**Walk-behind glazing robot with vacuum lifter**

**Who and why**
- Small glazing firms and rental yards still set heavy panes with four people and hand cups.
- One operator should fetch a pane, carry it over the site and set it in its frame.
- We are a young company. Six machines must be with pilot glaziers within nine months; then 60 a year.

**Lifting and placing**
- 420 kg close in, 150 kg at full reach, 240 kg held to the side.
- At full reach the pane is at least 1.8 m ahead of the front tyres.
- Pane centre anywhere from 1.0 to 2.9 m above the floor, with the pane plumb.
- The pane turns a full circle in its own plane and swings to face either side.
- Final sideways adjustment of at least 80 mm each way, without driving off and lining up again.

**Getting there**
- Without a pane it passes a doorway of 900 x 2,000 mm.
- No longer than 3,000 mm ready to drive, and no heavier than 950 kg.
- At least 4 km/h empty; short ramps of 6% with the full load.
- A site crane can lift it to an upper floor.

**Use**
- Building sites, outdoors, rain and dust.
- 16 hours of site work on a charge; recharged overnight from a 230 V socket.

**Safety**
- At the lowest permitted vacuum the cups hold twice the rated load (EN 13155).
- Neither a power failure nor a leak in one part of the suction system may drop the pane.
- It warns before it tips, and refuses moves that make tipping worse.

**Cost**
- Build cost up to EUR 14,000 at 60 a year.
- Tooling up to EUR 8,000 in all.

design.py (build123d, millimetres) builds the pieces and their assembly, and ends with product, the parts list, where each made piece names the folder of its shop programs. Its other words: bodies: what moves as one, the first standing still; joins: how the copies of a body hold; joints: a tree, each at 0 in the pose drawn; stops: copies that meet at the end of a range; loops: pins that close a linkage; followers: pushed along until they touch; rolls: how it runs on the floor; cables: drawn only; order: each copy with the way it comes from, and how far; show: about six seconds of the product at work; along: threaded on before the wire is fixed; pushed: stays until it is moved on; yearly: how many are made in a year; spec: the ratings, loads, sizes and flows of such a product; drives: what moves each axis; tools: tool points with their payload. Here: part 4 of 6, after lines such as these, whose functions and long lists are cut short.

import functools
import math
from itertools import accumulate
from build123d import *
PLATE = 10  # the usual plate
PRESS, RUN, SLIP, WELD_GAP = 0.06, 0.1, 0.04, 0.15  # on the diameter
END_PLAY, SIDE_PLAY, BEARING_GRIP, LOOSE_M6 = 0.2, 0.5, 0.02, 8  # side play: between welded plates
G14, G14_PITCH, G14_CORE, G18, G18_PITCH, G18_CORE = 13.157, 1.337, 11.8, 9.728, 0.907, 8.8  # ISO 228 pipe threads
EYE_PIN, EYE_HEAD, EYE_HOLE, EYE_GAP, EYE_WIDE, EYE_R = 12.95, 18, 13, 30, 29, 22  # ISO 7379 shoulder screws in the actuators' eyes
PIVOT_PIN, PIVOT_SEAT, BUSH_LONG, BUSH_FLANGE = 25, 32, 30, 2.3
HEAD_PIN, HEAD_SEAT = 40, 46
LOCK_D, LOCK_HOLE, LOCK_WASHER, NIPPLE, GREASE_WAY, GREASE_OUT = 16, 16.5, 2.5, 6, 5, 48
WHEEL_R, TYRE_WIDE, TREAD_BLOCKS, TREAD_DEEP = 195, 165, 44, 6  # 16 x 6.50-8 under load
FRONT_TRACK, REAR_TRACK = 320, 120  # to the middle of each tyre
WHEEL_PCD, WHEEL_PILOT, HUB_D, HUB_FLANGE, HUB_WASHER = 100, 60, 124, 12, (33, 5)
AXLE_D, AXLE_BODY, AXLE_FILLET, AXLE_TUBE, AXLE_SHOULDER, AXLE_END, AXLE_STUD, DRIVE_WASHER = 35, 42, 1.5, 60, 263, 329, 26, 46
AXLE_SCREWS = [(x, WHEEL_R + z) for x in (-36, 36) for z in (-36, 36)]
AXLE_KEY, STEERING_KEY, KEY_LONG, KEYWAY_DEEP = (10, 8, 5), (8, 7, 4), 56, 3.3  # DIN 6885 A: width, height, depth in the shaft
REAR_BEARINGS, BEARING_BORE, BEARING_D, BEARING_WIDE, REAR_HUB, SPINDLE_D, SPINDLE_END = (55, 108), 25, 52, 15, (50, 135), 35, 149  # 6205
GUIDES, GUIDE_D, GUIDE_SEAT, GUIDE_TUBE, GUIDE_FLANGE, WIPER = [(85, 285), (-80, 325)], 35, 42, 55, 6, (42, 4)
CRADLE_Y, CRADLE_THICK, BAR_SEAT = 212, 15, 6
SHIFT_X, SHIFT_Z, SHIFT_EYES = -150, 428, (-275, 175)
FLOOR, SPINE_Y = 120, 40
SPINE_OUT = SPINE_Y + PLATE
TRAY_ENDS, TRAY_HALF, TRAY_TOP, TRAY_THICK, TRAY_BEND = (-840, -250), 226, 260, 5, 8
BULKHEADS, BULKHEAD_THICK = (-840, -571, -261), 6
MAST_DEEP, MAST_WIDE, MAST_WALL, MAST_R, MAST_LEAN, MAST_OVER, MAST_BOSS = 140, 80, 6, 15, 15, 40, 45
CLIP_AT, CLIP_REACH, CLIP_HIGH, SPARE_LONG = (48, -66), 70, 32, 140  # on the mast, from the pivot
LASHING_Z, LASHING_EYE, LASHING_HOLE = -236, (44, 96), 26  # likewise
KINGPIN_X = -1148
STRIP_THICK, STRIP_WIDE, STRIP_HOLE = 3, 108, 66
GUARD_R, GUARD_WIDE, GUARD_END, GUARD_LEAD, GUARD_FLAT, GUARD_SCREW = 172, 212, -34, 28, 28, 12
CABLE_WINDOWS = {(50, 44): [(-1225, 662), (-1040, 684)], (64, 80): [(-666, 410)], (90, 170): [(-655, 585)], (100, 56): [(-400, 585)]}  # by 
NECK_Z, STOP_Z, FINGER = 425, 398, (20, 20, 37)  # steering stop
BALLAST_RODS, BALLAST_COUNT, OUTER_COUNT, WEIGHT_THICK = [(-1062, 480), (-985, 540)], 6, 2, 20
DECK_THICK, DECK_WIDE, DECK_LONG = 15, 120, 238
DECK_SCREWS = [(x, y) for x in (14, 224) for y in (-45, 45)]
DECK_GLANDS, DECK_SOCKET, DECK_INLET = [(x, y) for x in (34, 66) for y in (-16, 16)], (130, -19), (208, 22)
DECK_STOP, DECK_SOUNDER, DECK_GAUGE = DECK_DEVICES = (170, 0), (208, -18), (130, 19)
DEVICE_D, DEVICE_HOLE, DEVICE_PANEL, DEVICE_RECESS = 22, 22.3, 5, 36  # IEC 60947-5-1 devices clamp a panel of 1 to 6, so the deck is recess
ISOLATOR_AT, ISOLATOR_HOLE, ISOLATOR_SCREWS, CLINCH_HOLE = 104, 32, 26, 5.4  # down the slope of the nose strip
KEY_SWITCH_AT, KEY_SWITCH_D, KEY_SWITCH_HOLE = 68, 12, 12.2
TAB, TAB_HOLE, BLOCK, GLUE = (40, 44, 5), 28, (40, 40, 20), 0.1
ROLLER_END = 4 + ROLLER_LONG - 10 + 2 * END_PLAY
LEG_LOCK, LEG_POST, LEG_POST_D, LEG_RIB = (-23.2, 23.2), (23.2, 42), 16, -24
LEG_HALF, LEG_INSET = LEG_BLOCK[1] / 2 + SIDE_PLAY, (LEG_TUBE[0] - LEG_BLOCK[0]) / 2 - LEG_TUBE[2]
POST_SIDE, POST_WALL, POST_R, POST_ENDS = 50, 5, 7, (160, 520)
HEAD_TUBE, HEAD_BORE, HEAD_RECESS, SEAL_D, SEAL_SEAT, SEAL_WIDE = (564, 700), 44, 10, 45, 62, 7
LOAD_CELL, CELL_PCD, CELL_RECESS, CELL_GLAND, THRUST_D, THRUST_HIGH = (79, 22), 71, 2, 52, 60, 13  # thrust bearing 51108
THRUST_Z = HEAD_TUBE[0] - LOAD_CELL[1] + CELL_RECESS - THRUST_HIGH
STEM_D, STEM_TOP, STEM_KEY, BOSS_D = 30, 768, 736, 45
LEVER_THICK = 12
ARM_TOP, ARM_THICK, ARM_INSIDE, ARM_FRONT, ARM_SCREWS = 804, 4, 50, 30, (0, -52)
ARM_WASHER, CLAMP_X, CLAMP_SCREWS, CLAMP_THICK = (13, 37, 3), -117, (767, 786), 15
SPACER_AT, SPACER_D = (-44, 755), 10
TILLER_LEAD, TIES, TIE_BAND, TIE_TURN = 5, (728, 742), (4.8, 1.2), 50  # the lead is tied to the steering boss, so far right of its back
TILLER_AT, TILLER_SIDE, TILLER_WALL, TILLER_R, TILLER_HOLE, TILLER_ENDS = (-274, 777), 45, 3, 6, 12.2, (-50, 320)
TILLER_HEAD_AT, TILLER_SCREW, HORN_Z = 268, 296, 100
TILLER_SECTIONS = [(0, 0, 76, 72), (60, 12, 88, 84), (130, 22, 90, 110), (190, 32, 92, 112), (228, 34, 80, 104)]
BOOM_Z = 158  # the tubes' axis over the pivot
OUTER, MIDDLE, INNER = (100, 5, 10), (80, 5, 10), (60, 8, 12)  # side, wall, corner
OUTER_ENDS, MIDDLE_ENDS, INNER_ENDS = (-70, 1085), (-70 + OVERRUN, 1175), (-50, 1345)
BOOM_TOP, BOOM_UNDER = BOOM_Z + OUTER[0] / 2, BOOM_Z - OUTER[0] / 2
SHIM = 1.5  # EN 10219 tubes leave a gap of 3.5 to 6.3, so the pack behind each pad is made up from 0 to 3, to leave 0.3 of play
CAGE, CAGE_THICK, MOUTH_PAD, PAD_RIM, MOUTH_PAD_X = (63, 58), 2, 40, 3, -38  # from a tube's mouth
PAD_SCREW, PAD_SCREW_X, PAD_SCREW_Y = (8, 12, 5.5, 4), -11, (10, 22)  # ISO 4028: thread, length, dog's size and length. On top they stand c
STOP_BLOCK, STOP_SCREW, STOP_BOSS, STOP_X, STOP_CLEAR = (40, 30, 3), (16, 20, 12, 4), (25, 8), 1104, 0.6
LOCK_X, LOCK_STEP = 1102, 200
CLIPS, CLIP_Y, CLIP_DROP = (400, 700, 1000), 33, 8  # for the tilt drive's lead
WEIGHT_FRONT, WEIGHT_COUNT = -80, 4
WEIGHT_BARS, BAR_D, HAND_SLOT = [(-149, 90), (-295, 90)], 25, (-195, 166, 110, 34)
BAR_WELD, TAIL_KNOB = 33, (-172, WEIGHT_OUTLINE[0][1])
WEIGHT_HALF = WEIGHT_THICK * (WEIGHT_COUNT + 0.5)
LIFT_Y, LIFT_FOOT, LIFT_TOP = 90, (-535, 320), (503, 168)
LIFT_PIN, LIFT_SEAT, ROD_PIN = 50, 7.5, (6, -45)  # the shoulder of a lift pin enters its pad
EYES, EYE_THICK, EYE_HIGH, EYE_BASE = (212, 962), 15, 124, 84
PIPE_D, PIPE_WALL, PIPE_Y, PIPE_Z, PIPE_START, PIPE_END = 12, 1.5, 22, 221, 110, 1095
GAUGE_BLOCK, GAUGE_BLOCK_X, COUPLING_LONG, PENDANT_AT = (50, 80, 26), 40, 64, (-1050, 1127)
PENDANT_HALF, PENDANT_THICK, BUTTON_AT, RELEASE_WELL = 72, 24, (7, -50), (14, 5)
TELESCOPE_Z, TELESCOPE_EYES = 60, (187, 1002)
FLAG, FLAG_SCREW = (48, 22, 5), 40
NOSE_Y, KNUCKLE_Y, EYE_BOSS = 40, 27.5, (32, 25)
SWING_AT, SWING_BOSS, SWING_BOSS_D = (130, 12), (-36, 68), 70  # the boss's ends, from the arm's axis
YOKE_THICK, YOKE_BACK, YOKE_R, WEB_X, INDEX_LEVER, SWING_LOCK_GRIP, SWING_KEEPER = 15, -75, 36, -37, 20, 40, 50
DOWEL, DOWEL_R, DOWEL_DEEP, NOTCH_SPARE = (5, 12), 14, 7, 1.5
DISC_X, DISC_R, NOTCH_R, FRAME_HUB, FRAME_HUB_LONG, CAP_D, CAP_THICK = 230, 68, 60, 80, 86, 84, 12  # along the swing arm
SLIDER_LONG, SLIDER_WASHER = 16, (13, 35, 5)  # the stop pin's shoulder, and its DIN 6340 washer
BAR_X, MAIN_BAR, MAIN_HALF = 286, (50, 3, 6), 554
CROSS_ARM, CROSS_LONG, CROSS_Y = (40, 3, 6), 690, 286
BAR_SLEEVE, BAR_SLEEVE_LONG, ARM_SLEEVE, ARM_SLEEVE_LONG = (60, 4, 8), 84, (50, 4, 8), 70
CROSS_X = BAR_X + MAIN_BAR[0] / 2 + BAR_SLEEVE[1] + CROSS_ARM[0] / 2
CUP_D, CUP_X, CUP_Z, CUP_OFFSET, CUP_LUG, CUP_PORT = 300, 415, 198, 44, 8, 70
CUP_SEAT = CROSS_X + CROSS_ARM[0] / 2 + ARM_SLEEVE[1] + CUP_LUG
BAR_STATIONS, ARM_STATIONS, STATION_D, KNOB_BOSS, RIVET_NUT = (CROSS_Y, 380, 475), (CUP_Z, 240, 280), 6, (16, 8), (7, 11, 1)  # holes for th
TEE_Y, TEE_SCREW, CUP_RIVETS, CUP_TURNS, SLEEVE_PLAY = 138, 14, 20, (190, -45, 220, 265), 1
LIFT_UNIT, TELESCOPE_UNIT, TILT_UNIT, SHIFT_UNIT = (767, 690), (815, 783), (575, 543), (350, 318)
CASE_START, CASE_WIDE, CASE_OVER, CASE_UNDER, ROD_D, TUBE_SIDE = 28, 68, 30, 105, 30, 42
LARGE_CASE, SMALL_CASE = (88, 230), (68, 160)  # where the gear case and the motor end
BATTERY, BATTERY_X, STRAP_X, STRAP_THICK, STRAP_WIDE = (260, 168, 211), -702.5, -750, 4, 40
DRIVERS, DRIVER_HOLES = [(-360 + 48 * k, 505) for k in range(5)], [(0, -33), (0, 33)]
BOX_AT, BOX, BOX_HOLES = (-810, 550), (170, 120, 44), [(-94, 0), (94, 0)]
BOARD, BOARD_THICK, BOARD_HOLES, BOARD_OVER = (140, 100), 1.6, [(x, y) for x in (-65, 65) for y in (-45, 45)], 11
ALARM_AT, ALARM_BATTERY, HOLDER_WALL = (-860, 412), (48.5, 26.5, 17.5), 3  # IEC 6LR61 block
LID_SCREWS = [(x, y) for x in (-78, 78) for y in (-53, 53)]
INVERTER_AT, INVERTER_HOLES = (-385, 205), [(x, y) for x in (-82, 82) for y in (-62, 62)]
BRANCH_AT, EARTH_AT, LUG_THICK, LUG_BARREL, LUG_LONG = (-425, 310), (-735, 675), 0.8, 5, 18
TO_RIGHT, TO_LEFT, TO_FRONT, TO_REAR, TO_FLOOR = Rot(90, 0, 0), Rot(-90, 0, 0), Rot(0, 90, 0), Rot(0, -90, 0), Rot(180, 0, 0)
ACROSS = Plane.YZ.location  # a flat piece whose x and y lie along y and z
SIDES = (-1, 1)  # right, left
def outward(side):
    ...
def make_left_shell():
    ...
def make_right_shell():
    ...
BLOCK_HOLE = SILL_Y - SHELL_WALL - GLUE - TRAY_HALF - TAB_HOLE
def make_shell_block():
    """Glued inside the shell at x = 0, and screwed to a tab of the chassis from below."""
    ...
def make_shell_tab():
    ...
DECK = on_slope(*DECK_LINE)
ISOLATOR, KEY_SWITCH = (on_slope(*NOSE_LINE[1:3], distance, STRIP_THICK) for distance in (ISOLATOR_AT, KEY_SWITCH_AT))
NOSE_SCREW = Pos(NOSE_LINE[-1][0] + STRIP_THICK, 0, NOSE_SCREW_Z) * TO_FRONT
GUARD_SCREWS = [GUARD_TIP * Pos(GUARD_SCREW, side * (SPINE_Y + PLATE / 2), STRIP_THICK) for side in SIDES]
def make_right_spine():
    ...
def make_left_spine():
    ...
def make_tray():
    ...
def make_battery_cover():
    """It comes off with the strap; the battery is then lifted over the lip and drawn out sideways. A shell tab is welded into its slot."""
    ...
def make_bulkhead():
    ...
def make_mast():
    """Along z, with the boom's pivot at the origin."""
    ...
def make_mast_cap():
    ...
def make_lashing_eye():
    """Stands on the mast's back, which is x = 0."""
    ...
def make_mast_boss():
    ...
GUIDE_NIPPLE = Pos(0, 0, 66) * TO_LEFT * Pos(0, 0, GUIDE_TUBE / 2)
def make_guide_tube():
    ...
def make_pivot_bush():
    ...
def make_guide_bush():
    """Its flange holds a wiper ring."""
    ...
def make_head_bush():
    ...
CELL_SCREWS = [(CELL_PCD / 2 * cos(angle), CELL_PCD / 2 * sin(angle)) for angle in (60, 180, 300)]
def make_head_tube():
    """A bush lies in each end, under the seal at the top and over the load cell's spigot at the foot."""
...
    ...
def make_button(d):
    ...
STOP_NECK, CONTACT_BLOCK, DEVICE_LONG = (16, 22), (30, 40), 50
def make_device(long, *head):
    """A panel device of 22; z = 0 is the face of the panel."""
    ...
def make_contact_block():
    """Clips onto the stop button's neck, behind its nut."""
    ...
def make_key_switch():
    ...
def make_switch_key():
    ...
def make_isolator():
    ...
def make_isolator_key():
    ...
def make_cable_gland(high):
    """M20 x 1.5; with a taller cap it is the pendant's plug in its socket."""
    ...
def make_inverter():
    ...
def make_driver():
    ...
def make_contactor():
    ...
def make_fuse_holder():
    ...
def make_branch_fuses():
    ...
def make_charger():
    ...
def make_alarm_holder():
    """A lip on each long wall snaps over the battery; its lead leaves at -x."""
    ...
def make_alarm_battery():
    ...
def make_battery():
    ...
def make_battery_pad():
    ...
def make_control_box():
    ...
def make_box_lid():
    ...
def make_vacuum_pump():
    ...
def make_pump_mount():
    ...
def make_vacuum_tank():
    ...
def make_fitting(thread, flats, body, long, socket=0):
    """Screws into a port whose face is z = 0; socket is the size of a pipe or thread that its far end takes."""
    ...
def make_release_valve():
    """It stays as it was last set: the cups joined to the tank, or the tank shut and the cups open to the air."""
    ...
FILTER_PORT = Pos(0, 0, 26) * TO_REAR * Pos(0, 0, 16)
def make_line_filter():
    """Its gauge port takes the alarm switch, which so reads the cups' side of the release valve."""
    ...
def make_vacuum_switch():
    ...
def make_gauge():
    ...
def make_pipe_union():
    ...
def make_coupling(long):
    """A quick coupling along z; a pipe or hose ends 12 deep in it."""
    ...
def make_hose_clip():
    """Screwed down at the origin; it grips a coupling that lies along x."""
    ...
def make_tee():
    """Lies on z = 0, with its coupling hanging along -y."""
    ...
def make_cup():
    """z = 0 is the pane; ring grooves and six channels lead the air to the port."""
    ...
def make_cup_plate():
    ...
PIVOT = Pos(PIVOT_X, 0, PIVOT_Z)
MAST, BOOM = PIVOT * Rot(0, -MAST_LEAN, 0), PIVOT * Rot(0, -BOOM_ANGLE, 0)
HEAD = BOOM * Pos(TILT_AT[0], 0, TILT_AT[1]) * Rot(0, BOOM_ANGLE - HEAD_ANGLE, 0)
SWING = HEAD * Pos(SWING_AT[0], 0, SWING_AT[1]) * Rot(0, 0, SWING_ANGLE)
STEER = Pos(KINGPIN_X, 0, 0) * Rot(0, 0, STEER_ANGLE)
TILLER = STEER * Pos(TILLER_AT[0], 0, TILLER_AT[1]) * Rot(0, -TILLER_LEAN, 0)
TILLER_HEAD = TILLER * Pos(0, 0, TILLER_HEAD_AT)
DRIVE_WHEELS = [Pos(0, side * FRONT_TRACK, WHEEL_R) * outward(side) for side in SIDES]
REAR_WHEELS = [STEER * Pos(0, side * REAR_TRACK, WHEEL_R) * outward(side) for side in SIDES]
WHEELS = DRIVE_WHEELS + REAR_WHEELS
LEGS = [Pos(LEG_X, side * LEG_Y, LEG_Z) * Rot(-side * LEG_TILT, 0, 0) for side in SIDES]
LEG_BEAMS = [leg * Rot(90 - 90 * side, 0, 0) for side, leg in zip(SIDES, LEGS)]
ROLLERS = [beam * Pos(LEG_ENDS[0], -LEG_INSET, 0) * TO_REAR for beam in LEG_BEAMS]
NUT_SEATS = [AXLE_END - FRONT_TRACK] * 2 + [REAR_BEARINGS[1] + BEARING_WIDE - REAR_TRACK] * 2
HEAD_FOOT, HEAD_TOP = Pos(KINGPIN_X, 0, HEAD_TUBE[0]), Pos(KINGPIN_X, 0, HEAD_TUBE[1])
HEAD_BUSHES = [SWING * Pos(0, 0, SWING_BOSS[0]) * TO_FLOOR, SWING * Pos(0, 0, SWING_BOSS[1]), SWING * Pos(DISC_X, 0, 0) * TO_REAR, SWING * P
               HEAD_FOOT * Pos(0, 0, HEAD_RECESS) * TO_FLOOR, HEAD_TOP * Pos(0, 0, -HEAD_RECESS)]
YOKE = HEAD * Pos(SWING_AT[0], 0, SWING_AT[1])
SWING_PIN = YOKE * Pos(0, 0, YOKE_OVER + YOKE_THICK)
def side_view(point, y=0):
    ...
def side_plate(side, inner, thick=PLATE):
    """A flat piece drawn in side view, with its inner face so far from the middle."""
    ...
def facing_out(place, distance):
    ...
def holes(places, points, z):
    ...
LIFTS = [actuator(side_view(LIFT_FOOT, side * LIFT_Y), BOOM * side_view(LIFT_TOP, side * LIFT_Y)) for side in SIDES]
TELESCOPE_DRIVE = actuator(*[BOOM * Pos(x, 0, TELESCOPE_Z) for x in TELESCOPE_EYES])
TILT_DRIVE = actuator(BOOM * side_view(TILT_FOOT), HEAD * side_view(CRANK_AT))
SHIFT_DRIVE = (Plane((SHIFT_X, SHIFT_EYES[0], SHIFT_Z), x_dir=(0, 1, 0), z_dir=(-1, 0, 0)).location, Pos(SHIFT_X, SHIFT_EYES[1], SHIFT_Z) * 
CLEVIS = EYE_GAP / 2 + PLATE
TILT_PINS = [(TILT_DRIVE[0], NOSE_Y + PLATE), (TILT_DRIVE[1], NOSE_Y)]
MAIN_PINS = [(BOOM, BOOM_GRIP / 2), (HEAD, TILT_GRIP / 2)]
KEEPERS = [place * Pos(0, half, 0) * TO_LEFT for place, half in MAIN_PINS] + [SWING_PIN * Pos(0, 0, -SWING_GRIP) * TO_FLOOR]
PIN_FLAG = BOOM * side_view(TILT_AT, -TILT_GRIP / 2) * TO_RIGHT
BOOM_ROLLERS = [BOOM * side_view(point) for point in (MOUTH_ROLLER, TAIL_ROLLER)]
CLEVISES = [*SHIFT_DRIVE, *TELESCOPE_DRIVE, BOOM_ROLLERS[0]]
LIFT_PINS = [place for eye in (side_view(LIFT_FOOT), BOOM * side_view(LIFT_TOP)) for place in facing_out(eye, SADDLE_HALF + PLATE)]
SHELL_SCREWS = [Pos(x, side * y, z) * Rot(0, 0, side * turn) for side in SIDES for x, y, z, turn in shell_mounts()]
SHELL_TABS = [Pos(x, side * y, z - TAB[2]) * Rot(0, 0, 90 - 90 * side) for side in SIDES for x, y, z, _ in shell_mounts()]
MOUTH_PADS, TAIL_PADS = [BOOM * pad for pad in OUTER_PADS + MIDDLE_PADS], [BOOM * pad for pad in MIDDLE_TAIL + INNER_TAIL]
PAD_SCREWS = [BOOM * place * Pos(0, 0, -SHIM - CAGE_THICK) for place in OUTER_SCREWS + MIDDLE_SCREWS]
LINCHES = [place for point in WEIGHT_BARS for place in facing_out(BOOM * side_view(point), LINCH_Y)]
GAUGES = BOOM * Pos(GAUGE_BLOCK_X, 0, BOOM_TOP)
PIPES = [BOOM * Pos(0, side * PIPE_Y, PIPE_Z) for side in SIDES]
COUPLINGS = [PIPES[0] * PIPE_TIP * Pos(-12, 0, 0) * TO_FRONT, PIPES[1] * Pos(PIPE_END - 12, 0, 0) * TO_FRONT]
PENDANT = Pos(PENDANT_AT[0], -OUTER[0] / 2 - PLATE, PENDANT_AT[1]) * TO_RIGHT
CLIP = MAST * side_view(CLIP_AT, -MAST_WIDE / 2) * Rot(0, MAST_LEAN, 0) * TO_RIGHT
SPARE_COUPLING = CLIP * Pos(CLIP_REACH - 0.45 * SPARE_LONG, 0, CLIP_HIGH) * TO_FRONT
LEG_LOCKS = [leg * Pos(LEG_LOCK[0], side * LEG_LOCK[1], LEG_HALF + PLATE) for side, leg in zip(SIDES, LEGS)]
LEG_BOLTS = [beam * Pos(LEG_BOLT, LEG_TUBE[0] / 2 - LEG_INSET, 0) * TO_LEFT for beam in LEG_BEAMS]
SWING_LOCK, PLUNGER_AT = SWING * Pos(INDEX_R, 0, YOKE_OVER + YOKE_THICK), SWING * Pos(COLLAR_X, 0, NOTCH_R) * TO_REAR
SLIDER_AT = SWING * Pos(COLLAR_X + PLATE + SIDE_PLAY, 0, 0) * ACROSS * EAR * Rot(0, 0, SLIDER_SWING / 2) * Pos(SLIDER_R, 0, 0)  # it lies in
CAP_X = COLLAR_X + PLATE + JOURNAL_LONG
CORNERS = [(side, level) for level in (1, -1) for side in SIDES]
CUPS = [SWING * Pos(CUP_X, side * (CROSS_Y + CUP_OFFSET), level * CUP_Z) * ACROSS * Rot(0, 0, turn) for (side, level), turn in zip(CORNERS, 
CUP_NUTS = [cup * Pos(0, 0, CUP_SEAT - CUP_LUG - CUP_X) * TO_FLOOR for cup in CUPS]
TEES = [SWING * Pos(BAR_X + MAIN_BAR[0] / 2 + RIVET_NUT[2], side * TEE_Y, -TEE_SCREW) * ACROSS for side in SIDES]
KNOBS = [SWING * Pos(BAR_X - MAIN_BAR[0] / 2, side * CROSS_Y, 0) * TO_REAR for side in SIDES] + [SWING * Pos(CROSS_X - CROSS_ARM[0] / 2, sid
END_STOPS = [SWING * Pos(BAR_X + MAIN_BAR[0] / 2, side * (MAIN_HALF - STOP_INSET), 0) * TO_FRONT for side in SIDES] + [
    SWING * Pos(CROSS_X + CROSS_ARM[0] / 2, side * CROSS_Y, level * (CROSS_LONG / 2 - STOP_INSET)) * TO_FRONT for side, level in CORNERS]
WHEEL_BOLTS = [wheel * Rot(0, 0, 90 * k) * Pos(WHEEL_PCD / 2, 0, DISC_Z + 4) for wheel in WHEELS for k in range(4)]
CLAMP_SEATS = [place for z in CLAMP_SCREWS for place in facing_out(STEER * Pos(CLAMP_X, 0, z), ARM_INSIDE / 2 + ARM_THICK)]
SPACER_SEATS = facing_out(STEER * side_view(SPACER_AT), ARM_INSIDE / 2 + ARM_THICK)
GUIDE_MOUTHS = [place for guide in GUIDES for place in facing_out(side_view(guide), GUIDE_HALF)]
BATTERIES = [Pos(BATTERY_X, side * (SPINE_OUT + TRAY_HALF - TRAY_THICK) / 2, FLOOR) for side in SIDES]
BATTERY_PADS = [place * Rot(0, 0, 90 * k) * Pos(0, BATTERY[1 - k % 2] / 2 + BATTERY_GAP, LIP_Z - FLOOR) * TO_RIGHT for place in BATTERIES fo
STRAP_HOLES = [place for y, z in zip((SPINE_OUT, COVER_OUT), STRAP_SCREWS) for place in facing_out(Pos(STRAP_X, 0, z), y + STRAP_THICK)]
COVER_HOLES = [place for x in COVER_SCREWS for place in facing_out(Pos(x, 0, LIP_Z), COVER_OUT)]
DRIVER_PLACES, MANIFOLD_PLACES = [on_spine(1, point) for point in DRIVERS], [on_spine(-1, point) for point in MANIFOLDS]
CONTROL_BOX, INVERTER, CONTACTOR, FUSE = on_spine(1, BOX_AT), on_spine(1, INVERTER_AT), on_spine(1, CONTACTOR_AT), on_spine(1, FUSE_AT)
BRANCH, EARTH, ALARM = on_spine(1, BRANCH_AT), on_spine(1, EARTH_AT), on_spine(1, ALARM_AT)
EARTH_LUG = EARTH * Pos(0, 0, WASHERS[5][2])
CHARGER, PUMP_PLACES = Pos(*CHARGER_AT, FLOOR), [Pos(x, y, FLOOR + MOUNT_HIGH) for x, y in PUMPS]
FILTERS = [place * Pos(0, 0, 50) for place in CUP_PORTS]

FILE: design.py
ALARM_PORTS = [place * FILTER_PORT for place in FILTERS]
BALLAST_SEATS = [place for rod in BALLAST_RODS for place in facing_out(side_view(rod), BALLAST_HALF)]
AXLE_SEATS = [place for point in AXLE_SCREWS for place in facing_out(side_view(point), CRADLE_Y + CRADLE_THICK)]
GUIDE_TUBES = [side_view(guide) * TO_LEFT * Rot(0, 0, turn) for guide, turn in zip(GUIDES, (90, 180))]
SWING_BOSS_AT, FRAME_HUB_AT = SWING * Pos(0, 0, sum(SWING_BOSS) / 2), SWING * Pos(DISC_X + FRAME_HUB_LONG / 2, 0, 0) * TO_FRONT
NIPPLES = [*[tube * GUIDE_NIPPLE for tube in GUIDE_TUBES], *[place * Pos(0, -half - PIN_HEAD, 0) * TO_RIGHT for place, half in MAIN_PINS], SWING_PIN * Pos(0, 0, PIN_HEAD), FRAME_HUB_AT * HUB_NIPPLE]
TRIMS = [[side_view(point) * side_plate(side, SPINE_Y) for point in points for side in SIDES] for points in CABLE_WINDOWS.values()]
ON_DECK = DECK * Pos(0, 0, DECK_THICK)

if __name__ == "__main__":
    bulkhead, guide_tube, lift_pad, stanchion, bracket, tab, block = make_bulkhead(), make_guide_tube(), make_lift_pad(), make_lift_stanchion(), make_shift_bracket(), make_shell_tab(), make_shell_block()
    top_plate, bottom_plate, leg_stop, leg_block, leg_tube, roller_axle, roller = make_leg_top_plate(), make_leg_bottom_plate(), make_leg_stop(), make_leg_block(), make_leg_tube(), make_roller_axle(), make_roller()
    pivot_bush, guide_bush, head_bush, ballast, strap, shift_lug, guide_bar = make_pivot_bush(), make_guide_bush(), make_head_bush(), make_ballast_plate(), make_battery_strap(), make_shift_lug(), make_guide_bar()
    drive_hub, rear_hub, spacer, axle_shaft, key, tyre, rim, valve, grease_cap = make_drive_hub(), make_rear_hub(), make_bearing_spacer(), make_axle_shaft(), make_key(AXLE_KEY), make_tyre(), make_rim(), make_tyre_valve(), make_grease_cap()
    inner_ring, outer_ring, arm_side, wiper_ring, drive_washer = make_ring(BEARING_BORE, 33.6, BEARING_WIDE), make_ring(34.2, BEARING_D, BEARING_WIDE), make_arm_side(), make_wiper_ring(), make_drive_washer()
    cheek, inner_weight, outer_weight, weight_bar, linch_pin, linch_ring = make_cheek(), make_inner_weight(), make_outer_weight(), make_weight_bar(), make_linch_pin(), make_linch_ring()
    mouth_pad, tail_pad, telescope_lug, telescope_strap, keeper, lifting_eye = make_mouth_pad(), make_tail_pad(), make_telescope_lug(), make_telescope_strap(), make_keeper(), make_lifting_eye()
    nose_spacer, nose_plate, eye_boss, crank_plate, main_bar, cross_arm = make_nose_spacer(), make_nose_plate(), make_eye_boss(), make_crank_plate(), make_main_bar(), make_cross_arm()
    bar_sleeve, arm_sleeve, cup_lug, cup, cup_plate, tee, knob = make_bar_sleeve(), make_arm_sleeve(), make_cup_lug(), make_cup(), make_cup_plate(), make_tee(), make_star_knob()
    bar_plug, arm_plug, boom_roller, weight_ring, rocker, gland = make_tube_plug(*MAIN_BAR), make_tube_plug(*CROSS_ARM), make_boom_roller(), make_ring(*WEIGHT_RING), make_pendant_rocker(), make_cable_gland(22)
    case, wiper, lift_tube, lift_rod, rod_pin = make_actuator_case(*LARGE_CASE), make_actuator_wiper(), make_actuator_tube(LIFT_UNIT), make_pinned_rod(LIFT_UNIT), make_ring(3.6, ROD_PIN[0], ROD_D)
    battery, driver, manifold, pump, mount, tank = make_battery(), make_driver(), make_manifold(), make_vacuum_pump(), make_pump_mount(), make_vacuum_tank()
    check_valve, release_valve, line_filter, switch, gauge = make_fitting(G14, 19, 18, 40), make_release_valve(), make_line_filter(), make_vacuum_switch(), make_gauge()
    union, tank_fitting, hose_fitting, coupling = make_pipe_union(), make_fitting(G18, 14, 12, 20), make_fitting(G14, 17, 14, 20), make_coupling(COUPLING_LONG)
    washer, nut = {d: make_washer(d) for d in WASHERS}, {d: make_lock_nut(d) for d in LOCK_NUTS}
    cap_screw, button_screw, bolt = functools.cache(make_cap_screw), functools.cache(make_button_screw), functools.cache(make_bolt)
    shoulder_screw, countersunk_screw, rod = functools.cache(make_shoulder_screw), make_countersunk_screw(30), make_ballast_rod()
    hub_washer, guard_cheek, arm_washer, outer_ballast, tail_ballast, knob_boss = make_hub_washer(), make_guard_cheek(), make_ring(*ARM_WASHER), make_outer_ballast(), make_tail_ballast(), make_knob_boss()
    leg_lock, nipple, clinch_nut, rivet_nut, cable_clip, release_button = make_ball_lock(2 * (LEG_HALF + PLATE)), make_grease_nipple(), make_clinch_nut(), make_rivet_nut(), make_cable_clip(), make_button(11)
    battery_pad, lock_washer, trims = make_battery_pad(), {d: make_lock_washer(d) for d in (8, 10, 12)}, [make_edge_trim(*size) for size in CABLE_WINDOWS]
    button_nut, neck_ballast, battery_cover, cable_tie = make_ring(DEVICE_D, 30, 6), make_neck_ballast(), make_battery_cover(), make_cable_tie()
    mouth_shim, pad_cage, pad_screw, tail_shim, stop_block, shoe = make_mouth_shim(), make_pad_cage(), make_set_screw(*PAD_SCREW), make_tail_shim(), make_stop_block(), make_brake_shoe()

    assembly = Compound(children=[
        side_plate(-1, SPINE_Y) * make_right_spine(),  # Right spine-1
        side_plate(1, SPINE_Y) * make_left_spine(),  # Left spine-1
        Location() * make_tray(),  # Tray-1
        *[Pos(x + BULKHEAD_THICK * (side < 0), 0, 0) * Rot(0, 0, 90 - 90 * side) * ACROSS * bulkhead for x in BULKHEADS for side in SIDES],  # Bulkhead
        MAST * make_mast(),  # Mast-1
        MAST * Pos(0, 0, MAST_OVER) * make_mast_cap(),  # Mast cap-1
        MAST * Pos(-MAST_DEEP / 2, 0, LASHING_Z) * side_plate(1, -PLATE / 2) * make_lashing_eye(),  # Lashing eye-1
        PIVOT * TO_LEFT * make_mast_boss(),  # Mast boss-1
        Pos(KINGPIN_X, 0, sum(HEAD_TUBE) / 2) * make_head_tube(),  # Head tube-1
        *[place * guide_tube for place in GUIDE_TUBES],  # Guide tube
        *[side_plate(1, y, WEIGHT_THICK) * tail_ballast for y in range(-SPINE_Y, SPINE_Y, WEIGHT_THICK)],  # Tail ballast
        *[side_plate(1, y, WEIGHT_THICK) * neck_ballast for y in range(-SPINE_Y, SPINE_Y, WEIGHT_THICK)],  # Neck ballast
        Location() * make_tail_strip(),  # Tail strip-1
        Location() * make_strip_grommet(),  # Strip grommet-1
        Location() * make_nose_strip(),  # Nose strip-1
        NOSE_SCREW * button_screw(5, 8),  # Nose screw-1
        *[place * Pos(0, side * SPINE_OUT, 0) * outward(side) * Rot(0, 0, turn + 90 * side) * lift_pad for place, turn in ((side_view(LIFT_FOOT), -90), (BOOM * side_view(LIFT_TOP), 90)) for side in SIDES],  # Lift pad
        *[side_view(LIFT_FOOT) * side_plate(side, SADDLE_HALF) * stanchion for side in SIDES],  # Lift stanchion
        *[Pos(0, 0, z) * bracket for z in (SHIFT_Z - CLEVIS, SHIFT_Z + EYE_GAP / 2)],  # Shift bracket
        *[place * top_plate for place in (LEG_BEAMS[0] * Pos(0, 0, -LEG_HALF - PLATE), LEG_BEAMS[1] * Pos(0, 0, LEG_HALF))],  # Leg top plate
        *[place * bottom_plate for place in (LEG_BEAMS[0] * Pos(0, 0, LEG_HALF), LEG_BEAMS[1] * Pos(0, 0, -LEG_HALF - PLATE))],  # Leg bottom plate
        *[beam * Pos(*LEG_POST) * leg_stop for beam in LEG_BEAMS],  # Leg stop
        *[place * tab for place in SHELL_TABS],  # Shell tab
        *[place * pivot_bush for frame, half in ((PIVOT, OUTER[0] / 2 - SIDE_PLAY), (HEAD, NOSE_Y - SIDE_PLAY)) for place in facing_out(frame, half - BUSH_FLANGE)],  # Pivot bush
        *[place * guide_bush for place in GUIDE_MOUTHS],  # Guide bush
        *[place * Pos(0, 0, GUIDE_FLANGE - WIPER[1]) * wiper_ring for place in GUIDE_MOUTHS],  # Guide wiper
        *[side_plate(side, SPINE_OUT + k * WEIGHT_THICK, WEIGHT_THICK) * ballast for side in SIDES for k in range(BALLAST_COUNT)],  # Ballast plate
        *[side_plate(side, SPINE_OUT + (BALLAST_COUNT + k) * WEIGHT_THICK, WEIGHT_THICK) * outer_ballast for side in SIDES for k in range(OUTER_COUNT)],  # Outer ballast
        *[side_view(point, BALLAST_HALF + 25) * TO_LEFT * rod for point in BALLAST_RODS],  # Ballast rod
        *[place * washer[16] for place in BALLAST_SEATS],  # Ballast washer
        *[place * Pos(0, 0, WASHERS[16][2]) * nut[16] for place in BALLAST_SEATS],  # Ballast nut
        Location() * make_right_shell(),  # Right shell-1
        Location() * make_left_shell(),  # Left shell-1
        *[place * Pos(-BLOCK_HOLE, 0, 0) * block for place in SHELL_SCREWS],  # Shell block
        *[place * TO_FLOOR * washer[6] for place in SHELL_TABS],  # Shell washer
        *[place * TO_FLOOR * Pos(0, 0, WASHERS[6][2]) * bolt(6, 20) for place in SHELL_TABS],  # Shell screw
        Location() * make_nose_guard(),  # Nose guard-1
        *[side_plate(side, GUARD_WIDE / 2 - STRIP_THICK, STRIP_THICK) * guard_cheek for side in SIDES],  # Guard cheek
        *[place * washer[5] for place in GUARD_SCREWS],  # Guard washer
        *[place * Pos(0, 0, WASHERS[5][2]) * button_screw(5, 12) for place in GUARD_SCREWS],  # Guard screw
        DECK * make_deck_panel(),  # Deck panel-1
        *[place * button_screw(5, 25) for place in holes([ON_DECK], DECK_SCREWS, 0)],  # Deck screw
        *[place * gland for place in holes([ON_DECK], DECK_GLANDS, 0)],  # Cable gland
        ON_DECK * Pos(*DECK_SOCKET) * make_cable_gland(48),  # Pendant plug-1
        ON_DECK * Pos(*DECK_STOP) * make_device(STOP_NECK[1], (15, 8), (10, 9), (10, 16), (20, 17), (20, 29, 7), (0, 31)),  # Emergency stop button-1
        ON_DECK * Pos(*DECK_STOP) * make_contact_block(),  # Contact block-1
        ON_DECK * Pos(*DECK_SOUNDER) * make_device(DEVICE_LONG, (15, 4), (13, 4), (13, 14, 4), (0, 14)),  # Sounder-1
        ON_DECK * Pos(*DECK_GAUGE) * make_device(DEVICE_LONG, (15, 3, 1), (0, 3)),  # Battery gauge-1
        *[place * TO_FLOOR * button_nut for place in holes([ON_DECK], DECK_DEVICES, -DEVICE_PANEL)],  # Button nut
        ON_DECK * Pos(*DECK_INLET) * make_cable_gland(14),  # Charging inlet-1
        ISOLATOR * make_isolator(),  # Battery isolator-1
        ISOLATOR * Pos(0, 0, 22) * Rot(0, 0, 30) * make_isolator_key(),  # Isolator key-1
        *[ISOLATOR * Pos(0, side * ISOLATOR_SCREWS, 3) * button_screw(4, 10) for side in SIDES],  # Isolator screw
        *[ISOLATOR * Pos(0, side * ISOLATOR_SCREWS, -STRIP_THICK) * TO_FLOOR * clinch_nut for side in SIDES],  # Isolator nut
        KEY_SWITCH * make_key_switch(),  # Key switch-1
        KEY_SWITCH * Pos(0, 0, 12) * Rot(0, 0, 30) * make_switch_key(),  # Switch key-1
        KEY_SWITCH * Pos(0, 0, -STRIP_THICK - RUN) * TO_FLOOR * make_ring(KEY_SWITCH_D, 16, 4),  # Key switch nut-1
        *[place * nipple for place in NIPPLES],  # Grease nipple
        *[place * trims[0] for place in TRIMS[0]],  # Small edge trim
        *[place * trims[1] for place in TRIMS[1]],  # Edge trim
        *[place * trims[2] for place in TRIMS[2]],  # Tall edge trim
        *[place * trims[3] for place in TRIMS[3]],  # Wide edge trim

        side_plate(-1, CRADLE_Y, CRADLE_THICK) * make_right_cradle_plate(),  # Right cradle plate-1
        side_plate(1, CRADLE_Y, CRADLE_THICK) * make_left_cradle_plate(),  # Left cradle plate-1
        *[Pos(x, 0, 0) * ACROSS * shift_lug for x in (SHIFT_X - CLEVIS, SHIFT_X + EYE_GAP / 2)],  # Shift lug
        *[side_view(guide) * TO_LEFT * guide_bar for guide in GUIDES],  # Guide bar
        *[place * countersunk_screw for guide in GUIDES for place in facing_out(side_view(guide), CRADLE_Y + CRADLE_THICK)],  # Guide screw
        Location() * make_transaxle(),  # Transaxle-1
        *[place * lock_washer[10] for place in AXLE_SEATS],  # Axle washer
        *[place * Pos(0, 0, LOCK_WASHER) * bolt(10, 30) for place in AXLE_SEATS],  # Axle bolt

        *[wheel * Pos(0, 0, -FRONT_TRACK) * axle_shaft for wheel in DRIVE_WHEELS],  # Axle shaft
        *[wheel * Pos(AXLE_D / 2 - AXLE_KEY[2], 0, (AXLE_SHOULDER + AXLE_END) / 2 - FRONT_TRACK) * key for wheel in DRIVE_WHEELS],  # Key
        *[wheel * drive_hub for wheel in DRIVE_WHEELS],  # Drive hub
        *[wheel * Pos(0, 0, NUT_SEATS[0]) * drive_washer for wheel in DRIVE_WHEELS],  # Drive washer
        *[wheel * Pos(0, 0, NUT_SEATS[2]) * hub_washer for wheel in REAR_WHEELS],  # Hub washer
        *[wheel * Pos(0, 0, z + HUB_WASHER[1]) * nut[16] for wheel, z in zip(WHEELS, NUT_SEATS)],  # Hub nut
        *[wheel * rim for wheel in WHEELS],  # Wheel rim
        *[wheel * tyre for wheel in WHEELS],  # Tyre
        *[wheel * VALVE_SEAT * Pos(0, 0, -4) * valve for wheel in WHEELS],  # Tyre valve
        *[place * washer[12] for place in WHEEL_BOLTS],  # Wheel washer
        *[place * Pos(0, 0, WASHERS[12][2]) * bolt(12, 20) for place in WHEEL_BOLTS],  # Wheel bolt
        SHIFT_DRIVE[0] * make_actuator_case(*SMALL_CASE),  # Shift motor-1
        SHIFT_DRIVE[0] * make_actuator_tube(SHIFT_UNIT, SMALL_CASE),  # Shift tube-1
        SHIFT_DRIVE[0] * Pos(SHIFT_UNIT[1], 0, 0) * wiper,  # Shift wiper-1
        SHIFT_DRIVE[1] * make_actuator_rod(SHIFT_UNIT, SMALL_CASE),  # Shift rod-1
        *[eye * Pos(0, -CLEVIS, 0) * TO_RIGHT * shoulder_screw(50) for eye in CLEVISES],  # Clevis pin
        *[eye * Pos(0, CLEVIS, 0) * TO_LEFT * nut[10] for eye in CLEVISES],  # Clevis nut

        *[beam * leg_block for beam in LEG_BEAMS],  # Leg block
        *[beam * Pos(0, -LEG_INSET, 0) * leg_tube for beam in LEG_BEAMS],  # Leg tube
        *[place * lock_washer[12] for place in LEG_BOLTS],  # Leg washer
        *[place * Pos(0, 0, LOCK_WASHER) * bolt(12, 30) for place in LEG_BOLTS],  # Leg bolt
        *[place * roller_axle for place in ROLLERS],  # Roller axle
        *[place * Pos(0, 0, 4 + END_PLAY) * roller for place in ROLLERS],  # Roller
        *[place * Pos(0, 0, ROLLER_END) * washer[12] for place in ROLLERS],  # Roller washer
        *[place * Pos(0, 0, ROLLER_END + WASHERS[12][2]) * bolt(12, 16) for place in ROLLERS],  # Roller bolt
        *[leg * Pos(0, 0, LEG_HALF + PLATE) * shoulder_screw(70) for leg in LEGS],  # Leg pin
        *[leg * Pos(0, 0, -LEG_HALF - PLATE) * TO_FLOOR * nut[10] for leg in LEGS],  # Leg nut
        *[place * leg_lock for place in LEG_LOCKS],  # Leg lock pin
        SWING_LOCK * make_ball_lock(SWING_LOCK_GRIP),  # Swing lock pin-1
        PLUNGER_AT * make_plunger_body(),  # Plunger body-1
        PLUNGER_AT * make_plunger_pin(),  # Plunger pin-1

        STEER * make_steering_post(),  # Steering post-1
        STEER * Pos(-POST_SIDE / 2, 0, STOP_Z + 2) * make_stop_finger(),  # Steering stop-1
        STEER * make_kingpin(),  # Kingpin-1
        STEER * Pos(0, 0, WHEEL_R) * TO_LEFT * make_rear_spindle(),  # Rear spindle-1
        HEAD_FOOT * make_load_cell(),  # Load cell-1
        *[place * TO_FLOOR * cap_screw(4, 30) for place in holes([HEAD_FOOT], CELL_SCREWS, -LOAD_CELL[1])],  # Load cell screw
        STEER * Pos(0, 0, THRUST_Z) * make_ring(HEAD_PIN, THRUST_D - 1, THRUST_HIGH - 4),  # Kingpin bearing inner ring-1
        Pos(KINGPIN_X, 0, THRUST_Z + THRUST_HIGH - 4) * make_ring(HEAD_PIN + 2, THRUST_D, 4),  # Kingpin bearing outer ring-1
        HEAD_TOP * TO_FLOOR * make_lip_seal(),  # Kingpin seal-1
        STEER * Pos(STEM_D / 2 - STEERING_KEY[2], 0, STEM_KEY) * make_key(STEERING_KEY),  # Steering key-1
        STEER * make_steering_boss(),  # Steering boss-1
        STEER * Pos(0, 0, ARM_TOP - ARM_THICK - LEVER_THICK) * make_steering_lever(),  # Steering lever-1
        STEER * Pos(0, 0, ARM_TOP - ARM_THICK) * make_arm_top(),  # Tiller arm top-1
        *[STEER * side_plate(side, ARM_INSIDE / 2, ARM_THICK) * arm_side for side in SIDES],  # Tiller arm side
        *[STEER * Pos(x, 0, ARM_TOP) * arm_washer for x in ARM_SCREWS],  # Arm washer
        STEER * Pos(ARM_SCREWS[0], 0, ARM_TOP + ARM_WASHER[2]) * bolt(12, 60),  # Kingpin screw-1
        STEER * Pos(ARM_SCREWS[1], 0, ARM_TOP + ARM_WASHER[2]) * bolt(12, 20),  # Arm screw-1
        STEER * Pos(CLAMP_X - CLAMP_THICK / 2, 0, CLAMP_Z) * ACROSS * make_lead_clamp(),  # Lead clamp-1
        *[place * button_screw(5, 16) for place in CLAMP_SEATS],  # Lead clamp screw
        STEER * side_view(SPACER_AT) * TO_LEFT * make_arm_spacer(),  # Arm spacer-1
        *[place * button_screw(5, 16) for place in SPACER_SEATS],  # Spacer screw
        *[STEER * Pos(0, 0, z) * Rot(0, 0, TIE_TURN) * cable_tie for z in TIES],  # Cable tie
        TILLER * make_tiller_post(),  # Tiller post-1
        *[place * washer[12] for place in facing_out(TILLER, TILLER_SIDE / 2)],  # Friction washer
        TILLER * Pos(0, -ARM_INSIDE / 2 - ARM_THICK, 0) * TO_RIGHT * bolt(12, 75),  # Tiller bolt-1
        TILLER * Pos(0, ARM_INSIDE / 2 + ARM_THICK, 0) * TO_LEFT * nut[12],  # Tiller nut-1
        TILLER_HEAD * make_tiller_head(),  # Tiller head-1
        TILLER_HEAD * make_tiller_grip(-1),  # Right grip-1
        TILLER_HEAD * make_tiller_grip(1),  # Left grip-1
        TILLER_HEAD * make_thumb_wing(-1),  # Right thumb wing-1
        TILLER_HEAD * make_thumb_wing(1),  # Left thumb wing-1
        TILLER_HEAD * make_horn_button(),  # Horn button-1
        TILLER_HEAD * make_creep_button(),  # Creep button-1
        TILLER_HEAD * Pos(0, 0, TILLER_SECTIONS[-1][0]) * make_belly_pad(),  # Belly pad-1
        TILLER * Pos(TILLER_SIDE / 2 + 6, 0, TILLER_SCREW) * TO_FRONT * cap_screw(8, 60),  # Tiller head screw-1
        *[wheel * rear_hub for wheel in REAR_WHEELS],  # Rear hub
        *[wheel * Pos(0, 0, y - REAR_TRACK) * inner_ring for wheel in REAR_WHEELS for y in REAR_BEARINGS],  # Wheel bearing inner ring
        *[wheel * Pos(0, 0, y - REAR_TRACK) * outer_ring for wheel in REAR_WHEELS for y in REAR_BEARINGS],  # Wheel bearing outer ring
        *[wheel * Pos(0, 0, REAR_BEARINGS[0] + BEARING_WIDE - REAR_TRACK) * spacer for wheel in REAR_WHEELS],  # Bearing spacer
        *[wheel * Pos(0, 0, REAR_HUB[1] - REAR_TRACK) * grease_cap for wheel in REAR_WHEELS],  # Grease cap

        BOOM * make_outer_tube(),  # Outer boom tube-1
        *[BOOM * side_plate(side, OUTER[0] / 2) * cheek for side in SIDES],  # Cheek
        BOOM * Pos(WEIGHT_FRONT, 0, 0) * ACROSS * make_end_plate(),  # End plate-1
        BOOM * side_plate(1, -WEIGHT_THICK / 2, WEIGHT_THICK) * make_tail_plate(),  # Tail plate-1
        BOOM * side_view(TAIL_KNOB) * make_ball_knob(),  # Ball knob-1
        *[BOOM * side_view(point) * TO_LEFT * weight_bar for point in WEIGHT_BARS],  # Weight bar
        *[BOOM * side_plate(side, (k + 0.5) * WEIGHT_THICK, WEIGHT_THICK) * inner_weight for side in SIDES for k in range(2)],  # Inner counterweight
        *[BOOM * side_plate(side, (k + 0.5) * WEIGHT_THICK, WEIGHT_THICK) * outer_weight for side in SIDES for k in range(2, WEIGHT_COUNT)],  # Outer counterweight
        *[place * Pos(0, 0, WEIGHT_HALF - LINCH_Y) * weight_ring for place in LINCHES],  # Weight ring
        *[place * linch_pin for place in LINCHES],  # Linch pin
        *[place * linch_ring for place in LINCHES],  # Linch pin clip
        BOOM * side_view(LIFT_TOP) * make_saddle(),  # Saddle-1
        *[BOOM * Pos(x, 0, BOOM_TOP) * ACROSS * lifting_eye for x in EYES],  # Lifting eye
        PIPES[0] * make_bent_pipe(),  # Bent pipe-1
        PIPES[1] * make_straight_pipe(),  # Straight pipe-1
        *[place * coupling for place in COUPLINGS],  # Hose coupling
        SPARE_COUPLING * make_coupling(SPARE_LONG),  # Accessory coupling-1
        GAUGES * make_gauge_block(),  # Gauge block-1
        *[BOOM * Pos(x, y, BOOM_TOP + GAUGE_BLOCK[2]) * cap_screw(4, 30) for x, y in GAUGE_SCREWS],  # Gauge block screw
        *[GAUGES * Pos(GAUGE_BLOCK[0] / 2, side * PIPE_Y, GAUGE_BLOCK[2]) * gauge for side in SIDES],  # Vacuum gauge
        *[pipe * Pos(GAUGE_BLOCK_X + GAUGE_BLOCK[0], 0, 0) * TO_FRONT * union for pipe in PIPES],  # Pipe union
        *[pipe * Pos(GAUGE_BLOCK_X, 0, 0) * TO_REAR * hose_fitting for pipe in PIPES],  # Hose fitting
        *[BOOM * Pos(TELESCOPE_EYES[0], 0, TELESCOPE_Z) * side_plate(side, EYE_GAP / 2) * telescope_lug for side in SIDES],  # Telescope lug
        BOOM * Pos(0, -MAIN_PINS[0][1], 0) * TO_RIGHT * make_boom_pin(),  # Boom pin-1
        HEAD * Pos(0, -MAIN_PINS[1][1], 0) * TO_RIGHT * make_tilt_pin(),  # Tilt pin-1
        *[place * keeper for place in KEEPERS[:2]],  # Keeper
        KEEPERS[2] * make_swing_keeper(),  # Swing keeper-1
        PIN_FLAG * make_pin_flag(),  # Pin flag-1
        PIN_FLAG * Pos(-FLAG_SCREW, 0, FLAG[2]) * lock_washer[8],  # Flag washer-1
        PIN_FLAG * Pos(-FLAG_SCREW, 0, FLAG[2] + LOCK_WASHER) * bolt(8, 16),  # Flag bolt-1
        *[place * Pos(0, 0, TAB[2]) * lock_washer[12] for place in KEEPERS],  # Keeper washer
        *[place * Pos(0, 0, TAB[2] + LOCK_WASHER) * bolt(12, 25) for place in KEEPERS],  # Keeper bolt
        *[BOOM * Pos(x, CLIP_Y, BOOM_UNDER) * cable_clip for x in CLIPS],  # Cable clip
        PENDANT * make_pendant(),  # Pendant-1
        *[PENDANT * Pos(0, 52 - 26 * k, PENDANT_THICK) * rocker for k in range(4)],  # Pendant rocker
        *[PENDANT * well * Pos(0, 0, -RELEASE_WELL[1]) * release_button for well in RELEASE_WELLS],  # Release button
        PENDANT * Pos(-BUTTON_AT[0], BUTTON_AT[1], PENDANT_THICK) * make_button(8),  # Pendant button-1
        CLIP * make_hose_clip(),  # Hose clip-1
        CLIP * Pos(0, 0, 3) * button_screw(6, 10),  # Clip screw-1
        *[foot * case for foot, _ in LIFTS],  # Lift motor
        *[foot * lift_tube for foot, _ in LIFTS],  # Lift tube
        *[foot * Pos(LIFT_UNIT[1], 0, 0) * wiper for foot, _ in LIFTS],  # Lift wiper
        *[eye * lift_rod for _, eye in LIFTS],  # Lift rod
        *[eye * Pos(ROD_PIN[1], -ROD_D / 2, 0) * TO_LEFT * rod_pin for _, eye in LIFTS],  # Lift rod pin
        *[place * washer[12] for place in LIFT_PINS],  # Lift pin washer
        *[place * Pos(0, 0, WASHERS[12][2]) * shoulder_screw(LIFT_PIN) for place in LIFT_PINS],  # Lift pin
        TELESCOPE_DRIVE[0] * case,  # Telescope motor-1
        TELESCOPE_DRIVE[0] * make_actuator_tube(TELESCOPE_UNIT),  # Telescope tube-1
        TELESCOPE_DRIVE[0] * Pos(TELESCOPE_UNIT[1], 0, 0) * wiper,  # Telescope wiper-1
        TELESCOPE_DRIVE[1] * make_actuator_rod(TELESCOPE_UNIT),  # Telescope rod-1
        BOOM * make_middle_tube(),  # Middle boom tube-1
        *[BOOM * side_plate(side, EYE_GAP / 2) * telescope_strap for side in SIDES],  # Telescope strap
        BOOM * make_inner_tube(),  # Inner boom tube-1
        *[place * mouth_shim for place in MOUTH_PADS],  # Mouth shim
        *[place * Pos(0, 0, -SHIM) * pad_cage for place in MOUTH_PADS],  # Pad cage
        *[place * Pos(MOUTH_PAD_X, 0, -SHIM) * mouth_pad for place in MOUTH_PADS],  # Mouth wear pad
        *[place * TO_RIGHT * boom_roller for place in BOOM_ROLLERS],  # Boom roller
        BOOM_ROLLERS[1] * TO_RIGHT * make_roller_pin(),  # Roller pin-1
        *[place * tail_shim for place in TAIL_PADS],  # Tail shim
        *[place * Pos(0, 0, SHIM) * tail_pad for place in TAIL_PADS],  # Tail wear pad
        *[place * pad_screw for place in PAD_SCREWS],  # Pad screw
        *[BOOM * place * stop_block for place in STOP_BLOCKS],  # Stop block
        BOOM * STOP_SEAT * make_stop_boss(),  # Stop boss-1
        BOOM * on_wall(STOP_X, 0, INNER[0] / 2 + STOP_CLEAR) * make_set_screw(*STOP_SCREW),  # Extension stop screw-1
        *[BOOM * place * shoe for place in SHOES],  # Brake shoe
        BOOM * SHOES[0] * TO_FLOOR * make_brake_spring(),  # Brake spring-1
        BOOM * BRAKE_KNOB * make_star_knob(dog=False),  # Brake knob-1
        BOOM * Pos(LOCK_X, -MIDDLE[0] / 2, BOOM_Z) * TO_RIGHT * make_lock_pin(),  # Lock pin-1

        *[BOOM * Pos(MIDDLE_ENDS[1] + END_PLAY, 0, BOOM_Z) * side_plate(side, INNER[0] / 2) * nose_spacer for side in SIDES],  # Nose spacer
        *[BOOM * side_plate(side, NOSE_Y) * nose_plate for side in SIDES],  # Nose plate
        *[place * eye_boss for place in facing_out(TILT_DRIVE[0], EYE_GAP / 2)],  # Eye boss
        *[place * eye_boss for place in facing_out(TILT_DRIVE[1], EYE_GAP / 2)],  # Crank boss
        TILT_DRIVE[0] * case,  # Tilt motor-1
        TILT_DRIVE[0] * make_actuator_tube(TILT_UNIT),  # Tilt tube-1
        TILT_DRIVE[0] * Pos(TILT_UNIT[1], 0, 0) * wiper,  # Tilt wiper-1
        TILT_DRIVE[1] * make_pinned_rod(TILT_UNIT),  # Tilt rod-1
        TILT_DRIVE[1] * Pos(ROD_PIN[1], -ROD_D / 2, 0) * TO_LEFT * rod_pin,  # Tilt rod pin-1
        TILT_DRIVE[0] * Pos(0, -TILT_PINS[0][1], 0) * TO_RIGHT * shoulder_screw(100),  # Tilt foot pin-1
        TILT_DRIVE[1] * Pos(0, -TILT_PINS[1][1], 0) * TO_RIGHT * shoulder_screw(80),  # Crank pin-1
        *[eye * Pos(0, half, 0) * TO_LEFT * nut[10] for eye, half in TILT_PINS],  # Tilt nut
        *[HEAD * side_plate(side, KNUCKLE_Y) * crank_plate for side in SIDES],  # Crank plate
        HEAD * TO_LEFT * make_tilt_boss(),  # Tilt boss-1
        SWING_BOSS_AT * make_swing_boss(),  # Swing boss-1
        YOKE * Pos(0, 0, YOKE_OVER) * make_index_plate(),  # Index plate-1
        YOKE * Pos(0, 0, YOKE_UNDER - YOKE_THICK) * make_yoke_plate(),  # Yoke plate-1
        YOKE * Pos(WEB_X - PLATE, 0, YOKE_UNDER) * ACROSS * make_knuckle_web(),  # Knuckle web-1
        *[place * head_bush for place in HEAD_BUSHES],  # Head bush
        SWING_PIN * make_swing_pin(),  # Swing pin-1
        SWING * make_swing_arm(),  # Swing arm-1
        SWING * Pos(0, 0, SWING_BOSS[1] - INDEX_LEVER) * make_index_lever(),  # Index lever-1
        SWING * Pos(COLLAR_X, 0, 0) * TO_FRONT * make_frame_spindle(),  # Frame spindle-1
        SWING * Pos(COLLAR_X, 0, 0) * ACROSS * make_plunger_lug(),  # Plunger lug-1
        SLIDER_AT * shoulder_screw(SLIDER_LONG),  # Rotation stop pin-1
        SLIDER_AT * Pos(0, 0, -SLIDER_LONG) * make_ring(*SLIDER_WASHER),  # Rotation stop washer-1
        SLIDER_AT * Pos(0, 0, -SLIDER_LONG) * TO_FLOOR * nut[10],  # Rotation stop nut-1
        SWING * Pos(CAP_X, 0, 0) * TO_FRONT * make_hub_cap_plate(),  # Hub cap-1
        SWING * Pos(CAP_X - DOWEL_DEEP, 0, -DOWEL_R) * TO_FRONT * make_dowel(),  # Hub cap dowel-1
        SWING * Pos(CAP_X + CAP_THICK, 0, 0) * TO_FRONT * countersunk_screw,  # Hub cap screw-1
        FRAME_HUB_AT * make_frame_hub(),  # Frame hub-1
        SWING * Pos(DISC_X, 0, 0) * ACROSS * make_notched_disc(),  # Notched disc-1
        *[SWING * Pos(BAR_X, 0, 0) * ACROSS * Rot(0, 0, 90 - 90 * side) * main_bar for side in SIDES],  # Main bar
        *[SWING * Pos(BAR_X - SLEEVE_PLAY, side * CROSS_Y, 0) * ACROSS * bar_sleeve for side in SIDES],  # Bar sleeve
        *[SWING * Pos(CROSS_X, side * CROSS_Y, 0) * cross_arm for side in SIDES],  # Cross arm
        *[SWING * Pos(CROSS_X - SLEEVE_PLAY, side * CROSS_Y, level * CUP_Z) * TO_FRONT * arm_sleeve for side, level in CORNERS],  # Arm sleeve
        *[SWING * Pos(CUP_SEAT - CUP_LUG, side * (CROSS_Y + CUP_OFFSET), level * CUP_Z) * ACROSS * Rot(0, 0, 90 - 90 * side) * cup_lug for side, level in CORNERS],  # Cup lug

        *[place * Pos(0, 0, 2 * SLEEVE_PLAY + BAR_SLEEVE[1]) * knob_boss for place in KNOBS],  # Knob boss
        *[place * knob for place in KNOBS],  # Clamp knob
        *[SWING * Pos(BAR_X, side * MAIN_HALF, 0) * outward(side) * bar_plug for side in SIDES],  # Bar plug
        *[SWING * Pos(CROSS_X, side * CROSS_Y, level * CROSS_LONG / 2) * Rot(90 - 90 * level, 0, 0) * arm_plug for side, level in CORNERS],  # Arm plug
        *[place * rivet_nut for place in END_STOPS],  # Stop nut
        *[place * Pos(0, 0, RIVET_NUT[2]) * cap_screw(5, 10) for place in END_STOPS],  # Stop screw
        *[place * cup for place in CUPS],  # Suction cup
        *[place * cup_plate for place in CUPS],  # Cup backing plate
        *[place * washer[12] for place in CUP_NUTS],  # Cup washer
        *[place * Pos(0, 0, WASHERS[12][2]) * nut[12] for place in CUP_NUTS],  # Cup nut
        *[place * tee for place in TEES],  # Hose tee
        *[place * Pos(0, TEE_SCREW, -RIVET_NUT[2]) * rivet_nut for place in TEES],  # Tee nut
        *[place * Pos(0, TEE_SCREW, 3) * button_screw(5, 12) for place in TEES],  # Tee screw

        *[place * battery for place in BATTERIES],  # Battery
        *[place * battery_pad for place in BATTERY_PADS],  # Battery pad
        *[side_plate(side, TRAY_HALF, TRAY_THICK) * battery_cover for side in SIDES],  # Battery cover
        *[place * washer[5] for place in COVER_HOLES],  # Cover washer
        *[place * Pos(0, 0, WASHERS[5][2]) * button_screw(5, 10) for place in COVER_HOLES],  # Cover screw
        *[Pos(STRAP_X, 0, 0) * Rot(0, 0, 90 - 90 * side) * strap for side in SIDES],  # Battery strap
        *[place * washer[5] for place in STRAP_HOLES],  # Strap washer
        *[place * Pos(0, 0, WASHERS[5][2]) * button_screw(5, 10) for place in STRAP_HOLES],  # Strap screw
        *[place * driver for place in DRIVER_PLACES],  # Actuator driver
        *[place * button_screw(4, 12) for place in holes(DRIVER_PLACES, DRIVER_HOLES, 3)],  # Driver screw
        CONTROL_BOX * make_control_box(),  # Control box-1
        CONTROL_BOX * Pos(0, 0, BOARD_OVER) * make_control_board(),  # Control board-1
        *[place * button_screw(3, 8) for place in holes([CONTROL_BOX], BOARD_HOLES, BOARD_OVER + BOARD_THICK)],  # Board screw
        CONTROL_BOX * Pos(0, 0, BOX[2]) * make_box_lid(),  # Control box lid-1
        *[place * button_screw(4, 12) for place in holes([CONTROL_BOX], LID_SCREWS, BOX[2] + 3)],  # Lid screw
        INVERTER * make_inverter(),  # Traction inverter-1
        *[place * cap_screw(6, 16) for place in holes([INVERTER], INVERTER_HOLES, 8)],  # Inverter screw
        CONTACTOR * make_contactor(),  # Contactor-1
        FUSE * make_fuse_holder(),  # Main fuse-1
        BRANCH * make_branch_fuses(),  # Branch fuses-1
        ALARM * make_alarm_holder(),  # Alarm battery holder-1
        ALARM * Pos(0, 0, HOLDER_WALL) * make_alarm_battery(),  # Alarm battery-1
        EARTH * make_earth_washer(),  # Earth washer-1
        EARTH_LUG * make_earth_lug(),  # Earth lug-1
        EARTH_LUG * Pos(0, 0, LUG_THICK) * button_screw(5, 10),  # Earth screw-1
        CHARGER * make_charger(),  # Charger-1
